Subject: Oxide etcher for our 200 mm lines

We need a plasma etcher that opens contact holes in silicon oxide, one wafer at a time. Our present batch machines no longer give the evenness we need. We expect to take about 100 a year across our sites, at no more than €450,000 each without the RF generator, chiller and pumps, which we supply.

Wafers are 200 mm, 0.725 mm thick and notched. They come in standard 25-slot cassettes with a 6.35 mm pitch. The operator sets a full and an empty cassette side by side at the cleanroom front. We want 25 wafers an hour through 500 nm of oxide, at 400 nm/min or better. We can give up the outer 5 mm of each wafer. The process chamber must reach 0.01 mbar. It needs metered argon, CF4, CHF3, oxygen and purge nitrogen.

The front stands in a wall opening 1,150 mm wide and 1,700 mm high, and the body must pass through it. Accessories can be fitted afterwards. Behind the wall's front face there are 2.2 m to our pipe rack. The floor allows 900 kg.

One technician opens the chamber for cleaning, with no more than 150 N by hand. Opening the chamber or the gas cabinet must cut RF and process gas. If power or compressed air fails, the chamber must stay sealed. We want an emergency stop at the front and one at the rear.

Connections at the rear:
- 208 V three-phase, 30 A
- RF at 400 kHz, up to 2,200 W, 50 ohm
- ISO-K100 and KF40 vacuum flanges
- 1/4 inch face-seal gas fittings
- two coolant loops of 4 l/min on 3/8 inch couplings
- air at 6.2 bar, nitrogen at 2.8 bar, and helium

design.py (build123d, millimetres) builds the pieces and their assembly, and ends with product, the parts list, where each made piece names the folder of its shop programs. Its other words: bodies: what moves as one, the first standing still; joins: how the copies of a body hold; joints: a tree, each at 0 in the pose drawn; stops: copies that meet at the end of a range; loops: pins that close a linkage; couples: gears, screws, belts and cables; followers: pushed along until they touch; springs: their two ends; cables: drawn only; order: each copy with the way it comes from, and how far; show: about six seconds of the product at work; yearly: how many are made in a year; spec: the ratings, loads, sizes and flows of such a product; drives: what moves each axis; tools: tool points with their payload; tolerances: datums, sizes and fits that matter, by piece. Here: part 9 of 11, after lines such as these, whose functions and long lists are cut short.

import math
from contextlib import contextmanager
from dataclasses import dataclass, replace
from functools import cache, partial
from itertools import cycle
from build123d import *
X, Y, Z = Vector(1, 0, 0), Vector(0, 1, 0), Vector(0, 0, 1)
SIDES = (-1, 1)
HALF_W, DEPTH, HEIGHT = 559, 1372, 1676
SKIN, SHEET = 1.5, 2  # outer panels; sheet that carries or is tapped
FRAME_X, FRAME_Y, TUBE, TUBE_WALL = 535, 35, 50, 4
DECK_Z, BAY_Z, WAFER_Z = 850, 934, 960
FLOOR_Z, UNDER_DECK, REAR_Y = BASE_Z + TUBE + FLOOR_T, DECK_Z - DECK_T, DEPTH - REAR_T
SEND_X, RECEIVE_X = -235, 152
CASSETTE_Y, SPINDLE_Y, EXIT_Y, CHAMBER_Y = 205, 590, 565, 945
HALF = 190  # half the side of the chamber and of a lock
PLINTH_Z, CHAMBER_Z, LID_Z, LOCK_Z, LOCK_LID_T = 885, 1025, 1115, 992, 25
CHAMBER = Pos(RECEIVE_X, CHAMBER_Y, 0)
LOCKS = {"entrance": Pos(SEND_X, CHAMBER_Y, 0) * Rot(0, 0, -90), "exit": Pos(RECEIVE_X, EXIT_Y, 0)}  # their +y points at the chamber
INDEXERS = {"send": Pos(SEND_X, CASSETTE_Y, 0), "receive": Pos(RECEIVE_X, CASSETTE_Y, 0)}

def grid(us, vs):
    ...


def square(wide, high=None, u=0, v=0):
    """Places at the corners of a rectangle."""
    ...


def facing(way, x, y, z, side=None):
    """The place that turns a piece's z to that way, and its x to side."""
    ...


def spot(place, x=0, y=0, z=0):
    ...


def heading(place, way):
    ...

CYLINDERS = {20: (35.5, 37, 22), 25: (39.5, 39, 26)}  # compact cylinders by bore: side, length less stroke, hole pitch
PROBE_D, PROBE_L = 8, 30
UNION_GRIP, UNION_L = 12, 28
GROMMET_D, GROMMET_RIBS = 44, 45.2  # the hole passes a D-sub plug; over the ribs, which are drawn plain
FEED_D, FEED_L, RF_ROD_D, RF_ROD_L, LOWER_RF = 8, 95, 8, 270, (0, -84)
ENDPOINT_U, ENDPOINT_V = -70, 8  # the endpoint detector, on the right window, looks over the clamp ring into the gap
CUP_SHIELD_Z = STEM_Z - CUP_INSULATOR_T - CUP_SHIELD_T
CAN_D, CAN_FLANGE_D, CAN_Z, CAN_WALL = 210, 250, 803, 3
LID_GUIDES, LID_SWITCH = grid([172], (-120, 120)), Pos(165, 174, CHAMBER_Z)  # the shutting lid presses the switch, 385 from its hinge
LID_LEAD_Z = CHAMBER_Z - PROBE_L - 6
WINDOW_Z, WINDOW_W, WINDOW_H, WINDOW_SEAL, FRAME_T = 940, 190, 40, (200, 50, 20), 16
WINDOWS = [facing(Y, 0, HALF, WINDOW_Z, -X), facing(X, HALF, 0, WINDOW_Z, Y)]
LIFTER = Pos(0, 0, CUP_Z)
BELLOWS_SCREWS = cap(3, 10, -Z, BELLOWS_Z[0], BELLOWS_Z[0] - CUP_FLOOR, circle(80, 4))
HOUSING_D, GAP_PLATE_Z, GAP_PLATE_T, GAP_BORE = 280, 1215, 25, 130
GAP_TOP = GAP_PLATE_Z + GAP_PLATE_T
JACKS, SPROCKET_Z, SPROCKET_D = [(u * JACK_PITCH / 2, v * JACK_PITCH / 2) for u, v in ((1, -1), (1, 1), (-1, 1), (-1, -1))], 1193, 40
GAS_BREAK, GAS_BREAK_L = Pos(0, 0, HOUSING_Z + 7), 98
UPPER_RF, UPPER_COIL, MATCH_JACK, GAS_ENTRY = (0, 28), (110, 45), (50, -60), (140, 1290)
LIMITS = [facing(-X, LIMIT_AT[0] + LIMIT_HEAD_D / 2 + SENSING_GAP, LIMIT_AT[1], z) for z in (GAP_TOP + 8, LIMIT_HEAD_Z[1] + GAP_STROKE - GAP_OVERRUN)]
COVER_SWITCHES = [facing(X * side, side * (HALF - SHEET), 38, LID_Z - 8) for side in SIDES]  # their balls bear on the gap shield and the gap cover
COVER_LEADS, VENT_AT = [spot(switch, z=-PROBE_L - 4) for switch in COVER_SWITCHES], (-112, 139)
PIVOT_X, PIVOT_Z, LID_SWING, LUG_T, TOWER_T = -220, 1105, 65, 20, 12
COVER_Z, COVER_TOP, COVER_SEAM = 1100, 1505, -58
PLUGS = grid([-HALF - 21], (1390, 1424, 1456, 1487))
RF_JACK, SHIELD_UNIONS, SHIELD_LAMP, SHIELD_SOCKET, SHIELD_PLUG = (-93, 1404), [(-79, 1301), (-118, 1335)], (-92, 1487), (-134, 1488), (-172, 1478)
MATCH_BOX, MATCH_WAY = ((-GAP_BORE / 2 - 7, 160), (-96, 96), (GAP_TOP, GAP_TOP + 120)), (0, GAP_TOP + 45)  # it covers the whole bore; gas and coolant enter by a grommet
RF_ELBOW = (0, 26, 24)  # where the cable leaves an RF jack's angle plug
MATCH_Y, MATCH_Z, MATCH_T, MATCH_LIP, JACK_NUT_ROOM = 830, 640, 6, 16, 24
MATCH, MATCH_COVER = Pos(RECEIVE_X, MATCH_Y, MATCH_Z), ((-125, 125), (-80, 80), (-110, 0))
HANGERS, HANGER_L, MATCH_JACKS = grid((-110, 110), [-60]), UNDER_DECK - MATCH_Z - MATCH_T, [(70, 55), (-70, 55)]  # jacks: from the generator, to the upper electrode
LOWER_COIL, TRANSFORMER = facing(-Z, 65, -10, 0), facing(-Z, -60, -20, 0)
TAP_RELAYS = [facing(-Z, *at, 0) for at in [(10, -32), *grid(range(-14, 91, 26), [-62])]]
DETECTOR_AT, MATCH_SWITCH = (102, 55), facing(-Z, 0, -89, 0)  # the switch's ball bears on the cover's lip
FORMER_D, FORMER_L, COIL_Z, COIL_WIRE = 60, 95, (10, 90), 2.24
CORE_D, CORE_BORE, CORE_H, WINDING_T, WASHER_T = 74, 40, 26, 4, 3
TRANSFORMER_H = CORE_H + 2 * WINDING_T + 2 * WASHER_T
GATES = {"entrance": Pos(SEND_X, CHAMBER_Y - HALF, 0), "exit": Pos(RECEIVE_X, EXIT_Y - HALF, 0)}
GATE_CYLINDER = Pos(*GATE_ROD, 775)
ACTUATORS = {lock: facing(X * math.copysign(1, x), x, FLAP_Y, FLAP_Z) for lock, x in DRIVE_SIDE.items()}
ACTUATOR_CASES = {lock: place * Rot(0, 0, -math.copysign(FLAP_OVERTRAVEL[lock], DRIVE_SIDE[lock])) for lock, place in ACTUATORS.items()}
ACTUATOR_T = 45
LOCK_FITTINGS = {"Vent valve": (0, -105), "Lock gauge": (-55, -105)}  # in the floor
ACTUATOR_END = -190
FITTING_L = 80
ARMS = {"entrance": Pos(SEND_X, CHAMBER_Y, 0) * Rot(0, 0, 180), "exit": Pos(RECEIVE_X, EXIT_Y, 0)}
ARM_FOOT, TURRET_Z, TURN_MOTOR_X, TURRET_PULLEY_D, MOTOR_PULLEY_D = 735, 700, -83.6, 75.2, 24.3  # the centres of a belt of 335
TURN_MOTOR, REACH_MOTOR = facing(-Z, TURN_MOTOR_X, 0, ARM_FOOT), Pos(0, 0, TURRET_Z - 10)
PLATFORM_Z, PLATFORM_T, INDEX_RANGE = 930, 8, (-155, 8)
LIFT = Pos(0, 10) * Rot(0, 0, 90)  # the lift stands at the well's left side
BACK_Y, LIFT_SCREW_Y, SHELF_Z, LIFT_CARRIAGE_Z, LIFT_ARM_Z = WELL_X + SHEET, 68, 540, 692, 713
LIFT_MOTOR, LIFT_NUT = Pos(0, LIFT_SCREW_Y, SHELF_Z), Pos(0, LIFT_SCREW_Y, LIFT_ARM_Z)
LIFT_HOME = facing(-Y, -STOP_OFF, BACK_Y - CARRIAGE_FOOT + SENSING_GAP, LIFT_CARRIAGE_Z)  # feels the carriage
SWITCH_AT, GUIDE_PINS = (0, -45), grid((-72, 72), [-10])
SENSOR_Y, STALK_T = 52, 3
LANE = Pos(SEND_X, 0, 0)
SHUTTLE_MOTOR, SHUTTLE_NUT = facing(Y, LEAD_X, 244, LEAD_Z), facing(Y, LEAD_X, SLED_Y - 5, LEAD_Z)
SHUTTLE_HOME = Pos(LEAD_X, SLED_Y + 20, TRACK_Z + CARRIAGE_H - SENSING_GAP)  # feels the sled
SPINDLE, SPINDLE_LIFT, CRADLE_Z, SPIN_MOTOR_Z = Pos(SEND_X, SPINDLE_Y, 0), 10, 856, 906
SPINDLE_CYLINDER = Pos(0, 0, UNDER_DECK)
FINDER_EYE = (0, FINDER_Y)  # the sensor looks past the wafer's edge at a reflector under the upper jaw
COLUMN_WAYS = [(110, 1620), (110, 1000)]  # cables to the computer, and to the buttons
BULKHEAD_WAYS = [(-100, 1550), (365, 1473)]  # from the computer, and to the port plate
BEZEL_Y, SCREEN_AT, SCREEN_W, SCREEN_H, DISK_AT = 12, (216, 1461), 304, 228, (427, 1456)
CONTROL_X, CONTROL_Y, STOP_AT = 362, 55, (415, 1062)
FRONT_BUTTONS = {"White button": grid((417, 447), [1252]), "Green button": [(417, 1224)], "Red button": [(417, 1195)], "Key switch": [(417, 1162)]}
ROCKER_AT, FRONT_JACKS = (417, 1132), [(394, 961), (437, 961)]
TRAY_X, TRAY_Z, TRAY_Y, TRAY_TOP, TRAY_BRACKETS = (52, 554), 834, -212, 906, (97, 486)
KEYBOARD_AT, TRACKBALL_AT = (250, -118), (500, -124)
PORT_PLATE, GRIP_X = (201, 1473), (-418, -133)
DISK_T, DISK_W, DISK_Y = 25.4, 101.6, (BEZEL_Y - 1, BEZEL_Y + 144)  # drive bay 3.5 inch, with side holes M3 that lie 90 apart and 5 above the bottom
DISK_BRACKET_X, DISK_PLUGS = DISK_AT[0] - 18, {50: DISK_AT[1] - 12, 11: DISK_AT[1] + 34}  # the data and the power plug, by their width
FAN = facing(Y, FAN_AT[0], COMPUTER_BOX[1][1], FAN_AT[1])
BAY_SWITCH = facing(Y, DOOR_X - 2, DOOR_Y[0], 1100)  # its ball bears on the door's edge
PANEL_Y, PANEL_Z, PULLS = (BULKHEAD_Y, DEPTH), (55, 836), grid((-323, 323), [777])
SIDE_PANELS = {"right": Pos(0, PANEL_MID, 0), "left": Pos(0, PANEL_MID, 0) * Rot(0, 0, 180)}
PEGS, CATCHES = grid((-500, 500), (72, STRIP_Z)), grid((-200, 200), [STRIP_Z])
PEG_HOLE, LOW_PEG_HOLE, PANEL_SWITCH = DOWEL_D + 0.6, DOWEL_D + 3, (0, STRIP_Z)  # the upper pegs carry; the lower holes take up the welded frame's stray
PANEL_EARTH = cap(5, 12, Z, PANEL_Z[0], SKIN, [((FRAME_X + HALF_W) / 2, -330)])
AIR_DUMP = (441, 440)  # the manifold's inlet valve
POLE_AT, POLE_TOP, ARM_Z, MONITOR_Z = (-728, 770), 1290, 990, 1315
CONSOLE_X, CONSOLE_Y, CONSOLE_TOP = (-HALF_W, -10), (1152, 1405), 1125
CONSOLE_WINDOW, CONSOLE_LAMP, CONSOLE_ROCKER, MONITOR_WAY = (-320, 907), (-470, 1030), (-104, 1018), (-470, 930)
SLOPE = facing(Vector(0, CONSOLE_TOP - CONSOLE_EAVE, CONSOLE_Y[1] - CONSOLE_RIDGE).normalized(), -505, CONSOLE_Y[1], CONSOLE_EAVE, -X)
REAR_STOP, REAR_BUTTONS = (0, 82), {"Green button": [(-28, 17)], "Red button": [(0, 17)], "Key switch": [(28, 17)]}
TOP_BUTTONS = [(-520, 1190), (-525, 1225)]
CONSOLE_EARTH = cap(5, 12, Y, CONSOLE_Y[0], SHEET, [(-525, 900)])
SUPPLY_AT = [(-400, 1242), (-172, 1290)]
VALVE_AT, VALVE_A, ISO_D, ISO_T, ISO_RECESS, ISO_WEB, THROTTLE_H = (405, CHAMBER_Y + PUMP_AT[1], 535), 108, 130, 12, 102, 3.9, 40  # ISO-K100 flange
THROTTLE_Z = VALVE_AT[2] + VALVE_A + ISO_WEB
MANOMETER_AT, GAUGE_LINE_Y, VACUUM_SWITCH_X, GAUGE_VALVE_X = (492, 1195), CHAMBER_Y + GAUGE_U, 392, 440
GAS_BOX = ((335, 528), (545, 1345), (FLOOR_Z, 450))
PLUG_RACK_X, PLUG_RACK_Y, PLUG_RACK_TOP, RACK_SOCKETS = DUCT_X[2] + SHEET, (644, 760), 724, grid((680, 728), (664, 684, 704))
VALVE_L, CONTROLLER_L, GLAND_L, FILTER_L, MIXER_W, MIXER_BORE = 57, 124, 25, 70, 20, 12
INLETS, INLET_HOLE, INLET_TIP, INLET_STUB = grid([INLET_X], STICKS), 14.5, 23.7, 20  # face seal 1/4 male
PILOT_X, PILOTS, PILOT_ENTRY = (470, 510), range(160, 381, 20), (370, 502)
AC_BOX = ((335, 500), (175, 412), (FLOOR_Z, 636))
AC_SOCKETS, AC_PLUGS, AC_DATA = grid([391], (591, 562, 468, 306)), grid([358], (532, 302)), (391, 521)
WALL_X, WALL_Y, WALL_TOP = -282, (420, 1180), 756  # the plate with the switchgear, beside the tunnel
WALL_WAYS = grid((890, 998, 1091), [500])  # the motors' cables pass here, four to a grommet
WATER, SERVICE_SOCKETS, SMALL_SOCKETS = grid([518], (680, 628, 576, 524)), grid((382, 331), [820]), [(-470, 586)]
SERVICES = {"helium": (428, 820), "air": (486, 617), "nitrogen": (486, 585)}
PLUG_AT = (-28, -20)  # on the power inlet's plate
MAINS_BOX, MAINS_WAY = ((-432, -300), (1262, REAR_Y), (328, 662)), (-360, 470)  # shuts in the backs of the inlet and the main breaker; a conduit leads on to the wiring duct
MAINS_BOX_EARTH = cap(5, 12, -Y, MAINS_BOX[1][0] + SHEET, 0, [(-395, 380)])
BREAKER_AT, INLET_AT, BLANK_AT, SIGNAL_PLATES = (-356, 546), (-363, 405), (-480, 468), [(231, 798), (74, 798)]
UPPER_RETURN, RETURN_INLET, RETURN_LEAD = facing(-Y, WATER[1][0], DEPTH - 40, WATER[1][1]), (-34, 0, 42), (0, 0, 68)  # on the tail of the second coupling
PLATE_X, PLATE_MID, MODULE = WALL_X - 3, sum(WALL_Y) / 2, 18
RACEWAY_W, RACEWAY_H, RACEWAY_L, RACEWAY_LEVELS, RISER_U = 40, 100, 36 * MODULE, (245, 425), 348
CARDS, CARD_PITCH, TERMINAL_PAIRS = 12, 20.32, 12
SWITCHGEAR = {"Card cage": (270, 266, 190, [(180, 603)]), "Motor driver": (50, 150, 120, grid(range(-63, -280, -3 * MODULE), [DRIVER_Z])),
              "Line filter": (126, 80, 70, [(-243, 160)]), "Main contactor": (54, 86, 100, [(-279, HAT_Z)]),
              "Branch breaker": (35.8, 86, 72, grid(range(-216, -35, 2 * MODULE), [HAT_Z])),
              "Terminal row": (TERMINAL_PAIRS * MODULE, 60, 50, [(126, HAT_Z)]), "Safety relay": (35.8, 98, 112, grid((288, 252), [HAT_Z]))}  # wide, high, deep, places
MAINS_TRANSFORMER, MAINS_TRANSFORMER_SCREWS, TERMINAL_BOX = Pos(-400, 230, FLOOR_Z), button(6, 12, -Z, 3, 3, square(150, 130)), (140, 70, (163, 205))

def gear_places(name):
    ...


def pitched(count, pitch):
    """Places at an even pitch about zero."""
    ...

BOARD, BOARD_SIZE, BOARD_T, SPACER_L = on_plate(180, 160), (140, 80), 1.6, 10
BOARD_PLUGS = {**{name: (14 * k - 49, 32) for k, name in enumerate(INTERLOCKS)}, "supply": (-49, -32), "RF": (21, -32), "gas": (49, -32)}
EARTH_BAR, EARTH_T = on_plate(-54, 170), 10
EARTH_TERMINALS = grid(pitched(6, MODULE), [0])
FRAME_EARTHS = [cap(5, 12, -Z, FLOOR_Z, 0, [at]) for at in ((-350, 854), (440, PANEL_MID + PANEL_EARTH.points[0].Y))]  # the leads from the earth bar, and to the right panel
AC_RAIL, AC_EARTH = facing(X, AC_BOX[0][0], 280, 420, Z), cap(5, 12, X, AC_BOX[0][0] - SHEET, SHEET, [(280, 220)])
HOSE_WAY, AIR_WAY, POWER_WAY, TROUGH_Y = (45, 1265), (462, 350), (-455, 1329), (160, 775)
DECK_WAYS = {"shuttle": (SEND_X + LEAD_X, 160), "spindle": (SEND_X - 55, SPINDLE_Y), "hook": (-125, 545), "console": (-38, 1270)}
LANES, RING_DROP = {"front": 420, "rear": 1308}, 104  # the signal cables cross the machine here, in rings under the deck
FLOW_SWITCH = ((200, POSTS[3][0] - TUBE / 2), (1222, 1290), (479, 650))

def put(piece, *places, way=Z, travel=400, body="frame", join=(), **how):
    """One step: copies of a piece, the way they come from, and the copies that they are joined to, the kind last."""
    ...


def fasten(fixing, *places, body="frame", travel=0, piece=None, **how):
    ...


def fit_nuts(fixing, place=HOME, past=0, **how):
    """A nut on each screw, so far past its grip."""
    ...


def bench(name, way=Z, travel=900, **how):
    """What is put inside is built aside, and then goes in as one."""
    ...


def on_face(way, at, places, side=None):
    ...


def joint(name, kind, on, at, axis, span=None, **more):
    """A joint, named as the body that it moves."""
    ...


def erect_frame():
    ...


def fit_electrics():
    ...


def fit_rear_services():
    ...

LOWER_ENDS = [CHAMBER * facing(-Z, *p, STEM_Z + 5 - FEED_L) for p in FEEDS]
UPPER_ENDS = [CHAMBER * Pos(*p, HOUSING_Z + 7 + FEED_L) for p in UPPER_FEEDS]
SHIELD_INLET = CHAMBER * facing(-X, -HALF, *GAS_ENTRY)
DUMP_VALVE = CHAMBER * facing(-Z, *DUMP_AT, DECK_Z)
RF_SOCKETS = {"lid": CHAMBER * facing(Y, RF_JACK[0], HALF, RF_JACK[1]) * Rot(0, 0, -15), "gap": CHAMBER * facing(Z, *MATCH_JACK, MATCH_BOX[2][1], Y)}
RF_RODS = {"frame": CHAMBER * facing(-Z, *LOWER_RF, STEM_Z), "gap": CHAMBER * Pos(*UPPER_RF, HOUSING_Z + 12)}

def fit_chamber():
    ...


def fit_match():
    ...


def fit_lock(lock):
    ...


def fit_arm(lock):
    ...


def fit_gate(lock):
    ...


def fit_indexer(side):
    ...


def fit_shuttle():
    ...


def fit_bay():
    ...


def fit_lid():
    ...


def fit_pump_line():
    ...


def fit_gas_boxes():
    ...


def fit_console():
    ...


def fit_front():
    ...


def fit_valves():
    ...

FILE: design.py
def fit_sides():
    for side, place in SIDE_PANELS.items():
        body, out = f"{side} panel", heading(place, X)
        with bench(body, out, 400):
            panel = put("Side panel", place, body=body)
            put("Catch striker", place, way=-Z, travel=60, body=body, join=(panel, "weld"))
            fasten(PANEL_EARTH, place, body=body)
            fit_nuts(PANEL_EARTH, place, travel=40, body=body)
        put("Flush pull", *[place * p for p in on_face(X, HALF_W, PULLS)], way=out, body=body, join=(panel, "snap"))
        joint(body, "slide", "frame", spot(place, FRAME_X, *PEGS[1]), out, (0, 400), loose=True)


erect_frame()
fit_chamber()
for each_lock in LOCKS:
    fit_lock(each_lock)
    fit_arm(each_lock)
fit_shuttle()
for each_lock in LOCKS:
    fit_gate(each_lock)
for each_indexer in INDEXERS:
    fit_indexer(each_indexer)
fit_match()
fit_lid()
fit_bay()
fit_rear_services()
fit_pump_line()
fit_gas_boxes()
fit_electrics()
fit_console()
fit_valves()
fit_front()
fit_sides()


# ---------------------------------------------------------------- Cables, hoses and tubes
GREY, WHITE, BLACK, HOSE, AIR, EARTH = "grey plastic", "white plastic", "black rubber", "#dfe0c4 plastic", "green plastic", "#9cc41e plastic"
BEND, LEAD_PITCH, UNDER_TUBES = 4, 5, 775  # bends' radius in diameters; between cables that lie side by side; the height at which they pass the cross tubes
COLUMN_X, REAR_DROP = 546, 1251  # cables climb in the columns, and come down between the rear post and the mains box
PHASES = ("black plastic", "red plastic", "blue plastic")
RISERS = {"front": PLATE_MID - RISER_U, "rear": PLATE_MID + RISER_U}  # the upright ducts


def runs(d, start, *moves, body="frame"):
    """Straight runs with round bends. A move is a point, or an axis with the coordinate to which the line runs along it."""
    corners, leg, through = [Vector(start)], BEND * d, []
    for move in moves:
        here = corners[-1]
        there = move if isinstance(move, Vector) else here + move[0] * (move[1] - here.dot(move[0]))
        corners += [there] * ((there - here).length > 0.01)
    for k, (a, b) in enumerate(zip(corners, corners[1:])):
        length, first, last = (b - a).length, k == 0, k == len(corners) - 2
        marks = [0 if first else leg, length if last else length - leg]
        if marks[1] < marks[0] + 1:
            marks = [0] * first + [length] * last or [length / 2] * (length > leg)
        through += [(body, a + (b - a) * (mark / length), (b - a) / length) for mark in marks]
    return through


def line(d, finish, *route, body="frame"):
    """It hangs free through the route's first points, each on a body and with a direction; the rest of the route is laid in runs."""
    free = [item for item in route if isinstance(item, tuple) and isinstance(item[0], str)]
    laid = runs(d, *route[len(free):], body=body) if len(free) < len(route) else []
    return {"d": d, "finish": finish, "through": [[on, list(at), list(way)] for on, at, way in free + laid]}


def fixed(at, way):
    return "frame", at, way


def on_lid(x, off, z, way):
    """A point behind the lid's covers."""
    return "lid", spot(CHAMBER, x, HALF + off, z), way


def from_shield(at, high):
    return on_lid(at[0], high, at[1], (0, 1, -1))


def in_shield(at):
    """From the back of a socket or union in the shield."""
    return on_lid(at[0], -14, at[1], -Y)


def hose_way(x, y=0):
    return fixed((HOSE_WAY[0] + x, HOSE_WAY[1] + y, DECK_Z), -Z)


def beside(k, across_count):
    """The k-th place in a square bundle, from its middle."""
    return [LEAD_PITCH * (n - (across_count - 1) / 2) for n in divmod(k, across_count)]


def tail(probe):
    return spot(probe, z=-PROBE_L)


def terminal(name, along, side, deep=22, k=0):
    """A point on the top (side 1) or the bottom (-1) of a unit of the switchgear."""
    return spot(gear_places(name)[k], along, side * SWITCHGEAR[name][1] / 2, deep)


def row(k, side=1):
    return terminal("Terminal row", pitched(TERMINAL_PAIRS, MODULE)[k], side)


def breaker(k, side, pole=0):
    return terminal("Branch breaker", pitched(2, MODULE)[pole], side, k=k)


def safety_relay(pole, side, deep=22):
    return terminal("Safety relay", pitched(2, MODULE)[pole], side, deep)


def guard_relay(pole, side, deep=22):
    return terminal("Safety relay", pitched(4, MODULE / 2)[pole], side, deep, 1)


def board_plug(name):
    return spot(BOARD, *BOARD_PLUGS[name], SPACER_L + BOARD_T)


CARD_PLUGS = iter([terminal("Card cage", along, -1, deep) for along in pitched(14, MODULE)[::-1] for deep in range(22, 83, 12)])
RISER_ROOM = {riser: cycle(grid(range(7), range(52, 93, LEAD_PITCH))) for riser in RISERS}  # by slot and depth, for what comes from outside the plate
PANEL_ROOM = cycle(grid(SIDES, range(12, 48, LEAD_PITCH)))  # by side and depth, for the plate's own wiring

def outlet(end):
    """Where the wire to a terminal leaves its duct: between the nearest two fingers."""
    return Vector(end.X if PLATE_X - end.X > 15 else PLATE_X - 40, PLATE_MID + MODULE * ((end.Y - PLATE_MID) // MODULE + 0.5), min(RACEWAY_LEVELS, key=lambda z: abs(z - end.Z)))


def along_duct(end, side):
    at = outlet(end)
    return (Z, at.Z + side * MODULE / 2), (Y, at.Y), (X, at.X), (Z, end.Z), (Y, end.Y), (X, end.X)


def into(riser, end=None, high=740):
    """Moves into the side of an upright duct, and through the ducts to a terminal, or else to the card cage."""
    slot, deep = next(RISER_ROOM[riser])
    return (X, PLATE_X - deep), (Z, high - slot * MODULE), (Y, RISERS[riser] + (2 * slot - 2) * SIDES[riser == "rear"]), *along_duct(next(CARD_PLUGS) if end is None else end, SIDES[slot % 2])


def by_conduit(k, end):
    """The k-th core from the mains box, through the conduit and the ducts to a terminal."""
    u, v = grid(pitched(3, LEAD_PITCH), pitched(2, LEAD_PITCH))[k]
    return (Y, MAINS_BOX[1][0] + 22), (X, MAINS_WAY[0] + u), (Z, MAINS_WAY[1] + v), (Y, RISERS["rear"] + 2 * v), *along_duct(end, SIDES[k % 2])


def wire(d, finish, start, end):
    """From one terminal of the switchgear through the ducts to another."""
    (side, deep), at = next(PANEL_ROOM), outlet(start)
    climb = [(Y, min(RISERS.values(), key=lambda y: abs(2 * y - start.Y - end.Y)))] * (at.Z != outlet(end).Z)
    return line(d, finish, start, (X, at.X), (Y, at.Y), (Z, at.Z + side * MODULE / 2), (X, PLATE_X - deep), *climb, *along_duct(end, side))


def lane(name, *cables):
    """Lays cables, each as (diameter, its terminal or None for the card cage, route), through the rings of a lane."""
    return [line(d, GREY, *route, (Y, LANES[name] + LEAD_PITCH * (k % 10 - 4.5)), (Z, UNDER_DECK - RING_DROP + 3 + LEAD_PITCH * (k // 10)),
                 *[(X, WALL_X + 70), (Y, WALL_Y[0] - 12 - LEAD_PITCH * (9 - k % 10))] * (name == "front"), *into(name, end, 704))
            for k, (d, end, *route) in enumerate(cables)]


def from_panel(side):
    """A side panel's earth lead, with a loop that lets the panel be set down."""
    place, (x, y, z) = SIDE_PANELS[side], PANEL_EARTH.points[0]
    loop = [fixed(spot(place, x - 6, y - 15, 380), heading(place, -Y)), spot(place, x - 6, y - 30, 300), spot(place, x - 6, y - 30, 120)]
    return (f"{side} panel", spot(place, x, y, z + PANEL_EARTH.length), Z), *loop, spot(place, x - 40, y, 120), spot(place, FRAME_EARTHS[1].points[0].X, y, 120)


def lay_mains():
    inlet, main = Vector(INLET_AT[0], DEPTH - 45, INLET_AT[1]), Vector(BREAKER_AT[0], DEPTH - 65, BREAKER_AT[1])
    studs = [spot(EARTH_BAR, *p, EARTH_T) for p in EARTH_TERMINALS]
    outlets = [(at, 14) for at in AC_SOCKETS] + [(at, 18) for at in AC_PLUGS] + [(AC_DATA, 10)]
    ac_row = [spot(AC_RAIL, along, -SWITCHGEAR["Terminal row"][1] / 2, 22) for along in pitched(TERMINAL_PAIRS, MODULE)[::-1]]
    supplies = [(SUPPLY_AT[0], -30, breaker(2, -1)), (SUPPLY_AT[1], -30, breaker(3, -1)), (SUPPLY_AT[0], 30, row(7, -1)), (SUPPLY_AT[1], 30, row(1, -1)), (SUPPLY_AT[0], 0, studs[1]), (SUPPLY_AT[1], 0, studs[2])]
    _, deep, (_, top) = TERMINAL_BOX
    cables = [
        line(20, BLACK, fixed((INLET_AT[0] + PLUG_AT[0], DEPTH + 85, INLET_AT[1] - PLUG_AT[1]), Y), fixed((-468, 1600, 369), (-1, 0.4, -1)), fixed((-790, 1565, 10), -X)),  # mains cord
        line(8, "#d8503c plastic", fixed((SERVICE_SOCKETS[1][0], DEPTH + 4, SERVICE_SOCKETS[1][1]), Y), fixed((290, 1435, 805), (-1, 0.2, -0.3)), fixed((104, 1480, 729), (-0.6, 0.2, -1)),
             fixed((77, 1520, 473), (0, 0.2, -1)), fixed((73, 1790, 4), Y)),  # to the pumps
        line(9, GREY, fixed((SIGNAL_PLATES[1][0] + 14, DEPTH + 8, SIGNAL_PLATES[1][1]), Y), fixed((110, 1468, 729), (0, 0.3, -1)), fixed((87, 1520, 473), (0, 0.2, -1)), fixed((83, 1790, 4.5), Y)),  # to the chiller
        line(22, "black plastic", fixed((AC_BOX[0][1] + 11, AC_PLUGS[1][0], AC_PLUGS[1][1] - 14), -Z), fixed((514, 390, 240), Y), fixed((505, 430, 320), Z), fixed((470, 428, 660), Z),
             fixed((300, 430, 700), -X), fixed((-300, 350, 690), -X), fixed((-440, 320, 520), -Z), fixed(spot(MAINS_TRANSFORMER, -40, 0, top), -Z)),  # 120 V to the AC box
        line(5, BLACK, spot(MAINS_TRANSFORMER, 20, deep / 2, top - 20), (Y, 360), *into("front", breaker(1, -1), 362)),
        line(5, EARTH, spot(MAINS_TRANSFORMER, -10, deep / 2, top - 20), (Y, 372), *into("front", studs[5], 362)),
        line(GROMMET_D - 4, "black plastic", Vector(MAINS_WAY[0], MAINS_BOX[1][0] + 14, MAINS_WAY[1]), (Y, RISERS["rear"] + RACEWAY_W / 2)),  # the conduit, which fills its grommet
        line(5, EARTH, inlet - Z * 25, *by_conduit(0, studs[0])),
        line(5, EARTH, inlet + (-10, 0, -25), (Y, 1295), (X, MAINS_BOX_EARTH.points[0].X), (Y, MAINS_BOX_EARTH.points[0].Y)),
        line(5, BLACK, inlet + (35, 0, 22), *by_conduit(4, breaker(4, -1))),  # service outlet
        line(5, EARTH, FRAME_EARTHS[0].points[0], (Z, studs[3].Z), (Y, studs[3].Y), (X, studs[3].X)),
        line(4, EARTH, AC_EARTH.points[0] + X * AC_EARTH.length, (X, ac_row[-1].X), (Y, ac_row[-1].Y + 25), (Z, ac_row[-1].Z), (Y, ac_row[-1].Y)),
        *[line(5, BLACK, Vector(AC_BOX[0][1] - inside, *at), (X, end.X), (Y, end.Y + 25 + 6 * k), (Z, end.Z), (Y, end.Y)) for k, ((at, inside), end) in enumerate(zip(outlets, ac_row))],
        *[line(5 if side else 4, BLACK if side else EARTH, Vector(x + 100, y + side, DECK_Z + 16), (Z, 900 + 7 * k), (Y, POWER_WAY[1] + beside(k, 3)[1]), (X, POWER_WAY[0] + 12 + beside(k, 3)[0]), (Z, 700), (Y, REAR_DROP), *into("rear", end))
          for k, ((x, y), side, end) in enumerate(supplies)],
        line(4, EARTH, CONSOLE_EARTH.points[0] + Y * CONSOLE_EARTH.length, (Y, POWER_WAY[1] + 13), (X, POWER_WAY[0]), (Z, 700), (Y, REAR_DROP), *into("rear", row(0))),
        line(4, EARTH, *from_panel("left"), (Y, REAR_DROP), *into("rear", row(0), 254)),
        line(4, EARTH, *from_panel("right"), (Z, FLOOR_Z)),
        wire(5, EARTH, row(0, -1), studs[4]), wire(4, BLACK, breaker(0, -1), safety_relay(0, -1)),
        wire(5, GREY, safety_relay(1, -1), terminal("Main contactor", 0, -1, 55)),  # the contactor's coil
        wire(4, BLACK, breaker(0, -1, 1), guard_relay(0, -1, 55)),
        wire(4, GREY, guard_relay(1, -1), board_plug("guards")), wire(4, GREY, guard_relay(3, 1), next(CARD_PLUGS)),
        wire(5, BLACK, row(8), next(CARD_PLUGS)), wire(5, BLACK, row(9, -1), board_plug("supply"))]
    for k, (colour, along) in enumerate(zip(PHASES, pitched(3, MODULE))):
        filtered, switched = terminal("Line filter", 2 * MODULE + along, 1), terminal("Main contactor", along, 1)
        cables += [line(5, colour, inlet + X * (7 + along), (Y, 1292), (Z, main.Z - 30), (Y, main.Y)),
                   line(5, colour, main + (along, 0, 30), *by_conduit(2 * k + 1, terminal("Line filter", along - 2 * MODULE, 1))),
                   wire(5, colour, filtered, terminal("Main contactor", along, -1)),
                   *[wire(3, colour, switched if branch else filtered, breaker(branch, 1, pole)) for branch, pole in grid(range(6), range(2)) if (2 * branch + pole) % 3 == k]]
    for k in range(len(gear_places("Motor driver"))):
        cables += [wire(4, BLACK, row(2 + k), terminal("Motor driver", 0, -1, 22, k)), wire(5, GREY, next(CARD_PLUGS), terminal("Motor driver", 0, -1, 76, k)),
                   wire(3, GREY, guard_relay(0, -1), terminal("Motor driver", 0, -1, 38, k))]  # safe torque off
    return cables


def from_front_panel(k, at, deep):
    """Down the right column."""
    (y, z), (u, v) = COLUMN_WAYS[1], beside(k, 3)
    return Vector(at[0], CONTROL_Y + deep, at[1]), (Y, y + u + 3), (Z, z + v), (X, COLUMN_X + v), (Z, 730 + v), (X, 400 + LEAD_PITCH * k)


def from_console(k, place, deep):
    """From a part of the rear console down through the deck."""
    u, v = beside(k, 3)
    return spot(place, z=-deep), spot(place, z=-deep - 20), (Z, 950 + LEAD_PITCH * k), (Y, POWER_WAY[1] + v), (X, POWER_WAY[0] - 6 + u), (Z, 745 + u), (Y, REAR_DROP + v)


def from_platform(side, x, y, z):
    """Hangs from an indexer's platform in a loop that takes up its travel."""
    place, body = INDEXERS[side], f"{side} indexer"
    return (body, spot(place, x, y, z), -Z), (body, spot(place, x, y, LIFT_ARM_Z), -Z), fixed(spot(place, x + 50, y, 520), X), spot(place, x + 100, y, 620), (Z, 715)


def from_cylinder(place, bore):
    """From its reed switches."""
    side = CYLINDERS[bore][0]
    return spot(place, -side / 2, 0, -30), spot(place, -side / 2 - 25, 0, -30)


def lay_signals():
    rack = [(Vector(PLUG_RACK_X + 1, y + 3 * k - 8, z), (X, 545), (Z, 730), (X, 494 + LEAD_PITCH * k), (Z, 748), (Y, 470), (Z, 728), (X, 470 - LEAD_PITCH * k)) for k, (y, z) in enumerate(RACK_SOCKETS)]
    pilots = [(Vector(490 + 8 * k, GAS_BOX[1][0] - 11, PILOTS[-1] + 26), (Z, 422), (Y, PILOT_ENTRY[1] + 6 * k), (X, PILOT_ENTRY[0]), (Z, 655)) for k in range(2)]
    buttons = [at for places in FRONT_BUTTONS.values() for at in places]
    fittings = {lock: [spot(place, *at, DECK_Z - FITTING_L) for at in LOCK_FITTINGS.values()] for lock, place in LOCKS.items()}
    over_deck = [((Z, DECK_Z + 3), (Y, HOSE_WAY[1] + 6 * k), (X, HOSE_WAY[0] + 12), (Z, UNDER_TUBES)) for k in (0, 1, 2, -1)]
    console = [(SLOPE * Pos(*spots[0]), 28) for spots in REAR_BUTTONS.values()] + [(Pos(*at, CONSOLE_TOP), 28) for at in TOP_BUTTONS]
    console += [(*on_face(-Y, CONSOLE_Y[0], [CONSOLE_LAMP]), 18), (*on_face(Y, CONSOLE_Y[1], [CONSOLE_ROCKER]), 16)]
    return lane(
        "front",
        *[(4, None, tail(place * LIFT * LIFT_HOME), (X, place.position.X - 175)) for place in INDEXERS.values()],
        *[(4, None, *from_platform(side, *SWITCH_AT, PLATFORM_Z)) for side in INDEXERS],
        *[(4, None, spot(place, -10, SENSOR_Y + 20, PLATFORM_Z), (Z, 880), (X, place.position.X + 30), (Z, 730)) for place in INDEXERS.values()],  # wafer sensors
        (4, None, tail(LANE * SHUTTLE_HOME), (Z, UNDER_TUBES)),
        (2, None, spot(LANE, *FINDER_EYE, 943), (Z, 860), (X, DECK_WAYS["spindle"][0]), (Y, SPINDLE_Y - 7), (Z, UNDER_TUBES)),
        *[(4, None, at, (Z, 750)) for at in fittings["exit"]],
        *[(3, None, *from_cylinder(place * GATE_CYLINDER, 25), (Z, UNDER_TUBES - 8)) for place in GATES.values()],
        (3, None, *from_cylinder(SPINDLE * SPINDLE_CYLINDER, 20)),
        (3, None, spot(LOCKS["exit"] * ACTUATOR_CASES["exit"], ACTUATOR_END, 20, 20), (Y, AIR_WAY[1]), (X, AIR_WAY[0] - 16), (Z, UNDER_TUBES)),
        *[(3, None, at, (Z, 672), (Y, 720), (X, 95 - 4 * k)) for k, at in enumerate([*[spot(MATCH * relay, z=-12) for relay in TAP_RELAYS], spot(MATCH, *DETECTOR_AT)])],
        (4, board_plug("RF cover"), tail(MATCH * MATCH_SWITCH), (Z, 690), (X, 100), (Y, 700), (Z, 672)),
        (4, guard_relay(2, -1), Vector(AIR_DUMP[0], AIR_DUMP[1] - 20, DECK_Z + 50), (Y, AIR_WAY[1] - 6), (X, AIR_WAY[0] - 15), (Z, UNDER_TUBES)),
        (5, None, Vector(466, 398, DECK_Z + 14), (Y, AIR_WAY[1] + 14), (Z, UNDER_TUBES)),  # air manifold
        (5, None, *pilots[0]), (4, board_plug("gas"), *pilots[1]),
        *[(5, end, *route) for end, route in zip((None, row(9), board_plug("gas door"), board_plug("exhaust"), None, None), rack)],
        *[(4, None, *from_front_panel(k, at, 28)) for k, at in enumerate(buttons)], (4, None, *from_front_panel(5, ROCKER_AT, 16)),
        (4, safety_relay(1, 1), *from_front_panel(6, STOP_AT, 47)),
        (4, guard_relay(0, 1), *from_front_panel(7, tuple(tail(BAY_SWITCH))[::2], tail(BAY_SWITCH).Y - CONTROL_Y)),
        (4, guard_relay(1, 1), tail(SIDE_PANELS["right"] * facing(X, FRAME_X + SKIN, *PANEL_SWITCH)), (X, 440), (Z, 728), (X, 390)),
    ) + lane(
        "rear",
        (5, None, spot(CHAMBER * WINDOWS[1], ENDPOINT_U, -29, FRAME_T + 18), *over_deck[0]),
        (4, board_plug("vacuum"), Vector(VACUUM_SWITCH_X, GAUGE_LINE_Y, WINDOW_Z - 62), *over_deck[1]),
        (5, None, Vector(MANOMETER_AT[0], MANOMETER_AT[1] + 52, 932), (Y, HOSE_WAY[1] + 12), *over_deck[2]),
        (4, board_plug("lid"), tail(CHAMBER * LID_SWITCH), (Z, LID_LEAD_Z), (Y, CHAMBER_Y + HALF + 25), *over_deck[3]),
        (4, board_plug("gap cover"), from_shield(PLUGS[3], 18), on_lid(-186, 38, 1330, -Z), on_lid(-138, 48, 1150, -Z), Vector(HOSE_WAY[0] + 3, HOSE_WAY[1] - 14, DECK_Z), (Z, UNDER_TUBES)),
        (3, None, spot(LOCKS["entrance"] * ACTUATORS["entrance"], 0, -20, ACTUATOR_T), (Y, DECK_WAYS["console"][1] - 7), (X, DECK_WAYS["console"][0]), (Z, UNDER_TUBES)),
        (3, None, *from_cylinder(CHAMBER * LIFTER, 20), (Z, UNDER_TUBES)), (4, None, spot(DUMP_VALVE, z=FITTING_L), (Z, 715), (X, -60)),
        (5, None, Vector(VALVE_AT[0], VALVE_AT[1] + 160, THROTTLE_Z + THROTTLE_H / 2), (Y, 1248), (Z, 715), (X, 150)),
        (4, board_plug("coolant"), Vector(236, 1275, FLOW_SWITCH[2][1]), (Z, 700), (X, 160)),
        (4, board_plug("RF"), Vector(SIGNAL_PLATES[0][0] - 10, DEPTH - 20, SIGNAL_PLATES[0][1] - 26)),
        *[(5, None, Vector(x, DEPTH - 20, z - 20)) for x, z in SIGNAL_PLATES],
        *[(5, None, Vector(x, DEPTH - 18, z), (Y, 1325), (Z, 795), (X, 190 - LEAD_PITCH * k)) for k, (x, z) in enumerate(SERVICE_SOCKETS)],
        *[(5, None, from_shield(plug, 18), on_lid(-186, 66 - 7 * k, 1330, -Z), on_lid(-138, 76 - 7 * k, 1150, -Z), Vector(HOSE_WAY[0] + 7 * k - 24, HOSE_WAY[1] - 14, DECK_Z), (Z, UNDER_TUBES))
          for k, plug in enumerate(PLUGS)],  # gap encoder, both limit sensors, the match's fan and lamp
    ) + [
        *[line(4, GREY, at + (-15, 0, 10), (X, -430), (Z, 765), (Y, REAR_DROP), *into("rear")) for at in fittings["entrance"]],
        line(4, GREY, tail(SIDE_PANELS["left"] * facing(X, FRAME_X + SKIN, *PANEL_SWITCH)), (X, -458), (Z, 765), (Y, LANES["front"]), *into("front", guard_relay(2, 1))),
        line(4, GREY, *from_console(7, SLOPE * Pos(*REAR_STOP), 47), *into("rear", safety_relay(0, 1))),
        *[line(4, GREY, *from_console(k, *part), *into("rear")) for k, part in enumerate(console)],
        line(5, GREY, Vector(SMALL_SOCKETS[0][0], DEPTH - 14, SMALL_SOCKETS[0][1]), (Y, REAR_DROP), *into("rear", breaker(5, -1), 650)),  # holds in the contactors of the generator, chiller and pumps
        line(5, GREY, fixed((POLE_AT[0] + 53, POLE_AT[1] - 23, MONITOR_Z), Y), fixed((POLE_AT[0] + 70, POLE_AT[1] + 10, 1060), -Z), fixed((-535, 850, 1000), X),
             Vector(MONITOR_WAY[0], CONSOLE_Y[0] - 10, MONITOR_WAY[1]), (Y, POWER_WAY[1]), (Z, 700), (Y, REAR_DROP), *into("rear"))]  # service monitor


def lay_computer():
    def port(k):
        """From the computer's top through the bulkhead."""
        u, v = beside(k, 3)
        return Vector(-140 - 14 * k, 180 + u, 1505), (Z, BULKHEAD_WAYS[0][1] + v), (X, BULKHEAD_WAYS[0][0] + u), (Y, COLUMN_WAYS[0][0] + v), (Z, COLUMN_WAYS[0][1] + u)

    screen, down = Vector(80, BEZEL_Y + SHEET + 40, SCREEN_AT[1]), ((X, -COLUMN_X), (Z, 742), (X, -470), (Y, LANES["front"]))
    return [
        line(5, BLACK, *port(0), *down, *into("front", row(10))), line(5, GREY, *port(1), *down, *into("front")),
        line(5, BLACK, screen, (Y, COLUMN_WAYS[0][0] + 5), (Z, COLUMN_WAYS[0][1] + 5), *down, *into("front", row(11))), line(5, GREY, *port(2), (X, screen.X + 20), (Z, screen.Z), (Y, screen.Y)),
        *[line(5, GREY, *port(k), (X, BULKHEAD_WAYS[1][0] + side * 8), (Z, BULKHEAD_WAYS[1][1]), (Y, 185 - side * 4), (Z, level), (X, DISK_AT[0]), (Y, DISK_Y[1] - 8))
          for k, side, level in zip((3, 7), SIDES, DISK_PLUGS.values())],  # the disk drive's data and power
        line(5, GREY, *port(4), (X, BULKHEAD_WAYS[1][0]), (Z, BULKHEAD_WAYS[1][1]), (Y, PORT_PLATE[0]), (X, HALF_W)),
        *[line(4, GREY, *port(5 + k), (X, 510 + 6 * k), (Z, COLUMN_WAYS[1][1] - 8), (X, x), (Z, z), (Y, CONTROL_Y + 14)) for k, (x, z) in enumerate(FRONT_JACKS)],
        line(3, BLACK, spot(FAN, -46, 30, -15), (X, -275), (Y, 185), (Z, 1505)),
        line(4, "black plastic", fixed((KEYBOARD_AT[0] + 110, KEYBOARD_AT[1] + 80, TRAY_Z + 8), (0, 0.6, 1)), fixed((370, -72, 900), Z), fixed((FRONT_JACKS[0][0], CONTROL_Y - 18, FRONT_JACKS[0][1]), Y)),
        line(3, "black plastic", fixed((TRACKBALL_AT[0], TRACKBALL_AT[1] + 79, TRAY_Z + 10), Y), fixed((480, -70, 900), Z), fixed((FRONT_JACKS[1][0], CONTROL_Y - 18, FRONT_JACKS[1][1]), Y))]


def motor_cable(axis, *route, d=7):
    """From a motor through the switchgear plate to its half of a driver."""
    end = terminal("Motor driver", -12 * SIDES[axis % 2], -1, 57, axis // 2)
    y, z = square(2 * LEAD_PITCH, None, *WALL_WAYS[axis // 4])[axis % 4]
    return line(d, GREY, *route, (Z, z - 40), (X, WALL_X + 110 - 8 * axis), (Y, y), (Z, z), (X, end.X), end - Z * 30, end)


def lay_motors():
    cables = [motor_cable(k, spot(place * LIFT * LIFT_MOTOR, z=-48), (Z, 450), (Y, 380)) for k, place in enumerate(INDEXERS.values())]
    cables += [motor_cable(2, spot(LANE * SHUTTLE_MOTOR, z=-48), (Y, DECK_WAYS["shuttle"][1]), (Z, 600), (Y, 450)),
               motor_cable(3, ("spindle lift", spot(SPINDLE, -15, 0, SPIN_MOTOR_Z - 20), -X), Vector(*DECK_WAYS["spindle"], DECK_Z), (Z, 775), (Y, 630), (X, WALL_X + 40))]
    for axis, lock in ((4, "exit"), (6, "entrance")):
        turner, shoulder = spot(LOCKS[lock], TURN_MOTOR_X - 16.5, 0, ARM_FOOT + 60), spot(ARMS[lock] * REACH_MOTOR, z=-85)
        cables += [motor_cable(axis, (f"{lock} turn", shoulder, -Z), shoulder - Z * 60), motor_cable(axis + 1, turner, turner + heading(LOCKS[lock], -X) * 40)]
    slack = from_shield(SHIELD_PLUG, 18), on_lid(-172, 60, 1330, -Z), on_lid(-125, 70, 1150, -Z)
    return cables + [motor_cable(8, *slack, Vector(HOSE_WAY[0] - 24, HOSE_WAY[1], DECK_Z), (Z, 700), (X, WALL_X + 46), d=14)]  # gap motor and brake


def lay_lid():
    """Inside the covers: from the shield, with slack for the gap's stroke, to what rides on the gap plate."""
    def over_plate(x, y, rise):
        return spot(CHAMBER, x, y, GAP_TOP + rise)

    def from_plug(k):
        return in_shield(PLUGS[k]), on_lid(-HALF, -45, 1416 + 16 * k, X)

    motor, unions = over_plate(*JACKS[0], 195), [spot(CHAMBER * GAS_BREAK, z=GAS_BREAK_L + GLAND_L), *[spot(end, z=UNION_L) for end in UPPER_ENDS]]
    entries = [("lid", spot(SHIELD_INLET, z=-INLET_STUB), X), *[in_shield(at) for at in SHIELD_UNIONS]]
    shield, cover = (spot(CHAMBER, *lead) for lead in COVER_LEADS)
    return [
        line(10, GREY, in_shield(SHIELD_PLUG), over_plate(-90, 20, 195), (Y, motor.Y), (X, motor.X - 20), body="gap"),
        line(5, GREY, *from_plug(0), over_plate(-110, 20, 185), (Y, motor.Y), (X, motor.X - 20), body="gap"),
        *[line(4, GREY, *from_plug(1 + k), over_plate(-90, 20, 110 + 10 * k), (Y, end.Y), (Z, end.Z), (X, end.X), body="gap") for k, end in enumerate(tail(CHAMBER * limit) for limit in LIMITS)],
        line(4, GREY, *from_plug(3), ("lid", spot(CHAMBER, VENT_AT[0] - 28, VENT_AT[1] - 20, COVER_TOP - SHEET - 20), Z)),
        line(4, GREY, *from_plug(3), on_lid(SHIELD_LAMP[0], -30, SHIELD_LAMP[1] - 25, X), on_lid(SHIELD_LAMP[0], -10, SHIELD_LAMP[1] - 4, Z)),
        line(5, GREY, *from_plug(0), on_lid(SHIELD_SOCKET[0], -32, SHIELD_SOCKET[1] - 30, Z), on_lid(SHIELD_SOCKET[0], -10, SHIELD_SOCKET[1], Y)),  # the encoder's test socket
        line(4, GREY, in_shield(PLUGS[3]), spot(CHAMBER, -HALF, HALF - 30, 1470), (X, RECEIVE_X - 150), (Z, 1440), (Y, CHAMBER_Y + HALF - 6), (Z, LID_Z + 7), (X, RECEIVE_X + 100), (Y, CHAMBER_Y + 116),
             (X, cover.X), (Y, cover.Y), (Z, cover.Z), tail(CHAMBER * COVER_SWITCHES[1]), body="lid"),
        line(4, GREY, in_shield(PLUGS[3]), spot(CHAMBER, -HALF, HALF - 36, 1465), (X, RECEIVE_X - 156), (Z, 1440), (Y, CHAMBER_Y + HALF - 6), (Z, LID_Z + 7), (X, RECEIVE_X - 181), (Y, CHAMBER_Y + 90),
             (X, shield.X), (Y, shield.Y), (Z, shield.Z), tail(CHAMBER * COVER_SWITCHES[0]), body="lid"),  # both switches in series
        *[line(8, HOSE if k else "stainless", entry, spot(CHAMBER, MATCH_BOX[0][0] - 20, MATCH_WAY[0], MATCH_WAY[1] + rise), (X, union.X), (Z, union.Z), body="gap")
          for k, (entry, union, rise) in enumerate(zip(entries, unions, (0, -10, 10)))]]

def lay_rf():
    jacks, pins = ([spot(MATCH * Pos(*at, MATCH_T), *end) for at in MATCH_JACKS] for end in (RF_ELBOW, (0, 0, -14)))
    coil, upper_coil, winding = MATCH * LOWER_COIL, CHAMBER * Pos(*UPPER_COIL, GAP_TOP), MATCH * TRANSFORMER * Pos(0, 0, TRANSFORMER_H / 2)
    relays, sensed = [MATCH * relay for relay in TAP_RELAYS], spot(MATCH, *DETECTOR_AT, -30)
    rim, edge, socket = FORMER_D / 2 + 3, CORE_D / 2 + WINDING_T, spot(RF_SOCKETS["gap"], z=-14)
    tops = [spot(rod, z=RF_ROD_L + 20) for rod in RF_RODS.values()]
    plugs = {body: (body, spot(place, *RF_ELBOW), heading(place, Y)) for body, place in RF_SOCKETS.items()}
    strap = partial(line, 2.5, "copper")
    return [
        line(10, BLACK, Vector(SIGNAL_PLATES[0][0] + 16, DEPTH - 20, SIGNAL_PLATES[0][1]), (Y, 1310), (Z, 705), (X, 190), (Y, jacks[0].Y + 130), (Z, jacks[0].Z), (X, jacks[0].X), (Y, jacks[0].Y)),
        strap(pins[0], (Z, MATCH_Z - 18), (X, sensed.X - 14)), strap(sensed, (Z, sensed.Z - 8), (Y, sensed.Y - 30), spot(coil, 0, -rim, 14)),  # through the detector
        strap(spot(coil, -rim, 0, COIL_Z[1] - 4), (X, relays[0].position.X), (Y, relays[0].position.Y), spot(relays[0], z=50)),
        strap(spot(relays[0], 0, 8, 36), spot(relays[0], 0, 16, 58), spot(relays[1], z=58), spot(relays[1], z=50)),
        *[strap(spot(relay, -8, 0, z), spot(winding * Rot(0, 0, turn), edge, 0, 8)) for relay, z, turn in ((relays[0], 24, 10), (relays[1], 24, 40), (relays[1], 36, 60))],  # the primary's taps
        *[strap(spot(relay, 0, -8, z), spot(coil * Rot(0, 0, 135 - 22 * k), rim, 0, z + 8 * k)) for k, relay in enumerate(relays[2:]) for z in (28, 36)],  # the coil's sections
        line(2.5, EARTH, spot(CHAMBER * LIFTER, 0, -CYLINDERS[20][0] / 2, -34), (Y, CHAMBER_Y - 36), (Z, CAN_Z)),  # the pin cylinder's case, to the can
        line(1.5, "stainless", spot(CHAMBER, *(BELLOWS_SCREWS.points[1] + Z * BELLOWS_SCREWS.d)), (Z, CUP_SHIELD_Z)),  # spot-welded to the cup's shield, with an eye under a screw of the bellows' flange
        strap(spot(winding, -edge, 0, 0), spot(winding, -edge - 10, 0, 0), (Z, MATCH_Z)),  # the centre tap, to earth
        strap(spot(winding, 0, edge, 0), spot(winding, 0, edge + 10, 0), (Z, MATCH_Z)),  # the primary's cold end
        strap(spot(winding * Rot(0, 0, -40), edge, 0, 10), tops[0] - (18, 14, 12), tops[0] - Z * 12, tops[0]),
        strap(pins[1], (Z, MATCH_Z - 18), spot(winding, 0, -edge, 0)),
        line(10, BLACK, plugs["lid"], on_lid(-30, 20, 1259, (1, 0, -1)), on_lid(15, 14, 1165, -Z), on_lid(-55, 14, 1100, -X), on_lid(-135, 14, 1175, Z),
             on_lid(-69, 14, 1262, X), on_lid(10, 30, 1150, -Z), on_lid(-95, 50, 1000, (-1, 0.3, -1)),
             Vector(HOSE_WAY[0] + 25, HOSE_WAY[1] - 8, DECK_Z), (Z, 705), (X, 114), (Y, jacks[1].Y + 130), (Z, jacks[1].Z), (X, jacks[1].X), (Y, jacks[1].Y)),
        *[line(5, "copper", ("gap", spot(CHAMBER, x, -60, GAP_PLATE_Z), (0, 1, -0.5)), ("lid", spot(CHAMBER, x, 20, LID_Z + 30), -Z), ("lid", spot(CHAMBER, x, -30, LID_Z), (0, -1, -0.5))) for x in (-175, 175)],  # return, gap plate to lid
        line(5, "copper", ("lid", spot(CHAMBER, -HALF, 120, PIVOT_Z - 15), -X), fixed(spot(CHAMBER, -HALF - 62, 150, PIVOT_Z - 45), (0, 1, -1)), fixed(spot(CHAMBER, PIVOT_X, HALF, CHAMBER_Z + 5), (1, 1, 0))),  # and across the hinge
        line(10, BLACK, plugs["gap"], ("gap", plugs["gap"][1] + (-83, 34, 4), (-1, 1, 0.1)), in_shield(RF_JACK)),  # a level bow of radius 115 over the match box, which takes up the gap's stroke
        strap(socket, (Z, GAP_TOP + 14), (X, upper_coil.position.X), spot(upper_coil, 0, -rim, 14), body="gap"),
        strap(spot(upper_coil, -rim, 0, COIL_Z[1] - 4), tops[1] + (30, 0, -2), tops[1] + (6, 0, -2), body="gap")]


def lay_coolant():
    feeds, ports = [spot(end, z=UNION_L) for end in LOWER_ENDS[::2]], [Vector(x, DEPTH - 40, z) for x, z in WATER]
    (left, right), (_, back), (foot, top) = FLOW_SWITCH
    return [
        line(13, HOSE, from_shield(SHIELD_UNIONS[0], 26), hose_way(0, -4), fixed((240, 1315, 590), X), fixed((470, 1280, ports[0].Z), X), fixed(ports[0], Y)),
        line(13, HOSE, from_shield(SHIELD_UNIONS[1], 26), hose_way(-4, 10), fixed((240, 1315, 550), X), fixed(spot(UPPER_RETURN, *RETURN_INLET), X)),
        line(4, GREY, spot(UPPER_RETURN, *RETURN_LEAD), (Y, 1246), (Z, 700), (X, 250), (Y, 1275), (Z, top)),  # both flow switches in series
        line(10, HOSE, feeds[0], (Z, 675), (Y, 1256), (X, 475), (Z, ports[2].Z), (X, ports[2].X), (Y, ports[2].Y)),
        line(10, HOSE, feeds[1], (Z, foot + 48), (Y, back - 30), (X, left - 66)),
        line(10, HOSE, Vector(right, back - 20, 620), (X, 485), (Z, ports[3].Z), (X, ports[3].X), (Y, ports[3].Y))]


def from_service(name, k):
    """From a union in the rear plate, forward under the right rail."""
    x, z = SERVICES[name]
    return Vector(x, DEPTH - 14, z), (Y, 1330 - 8 * k), (Z, 722), (X, 505 + 8 * k), (Y, 812 - 8 * k)
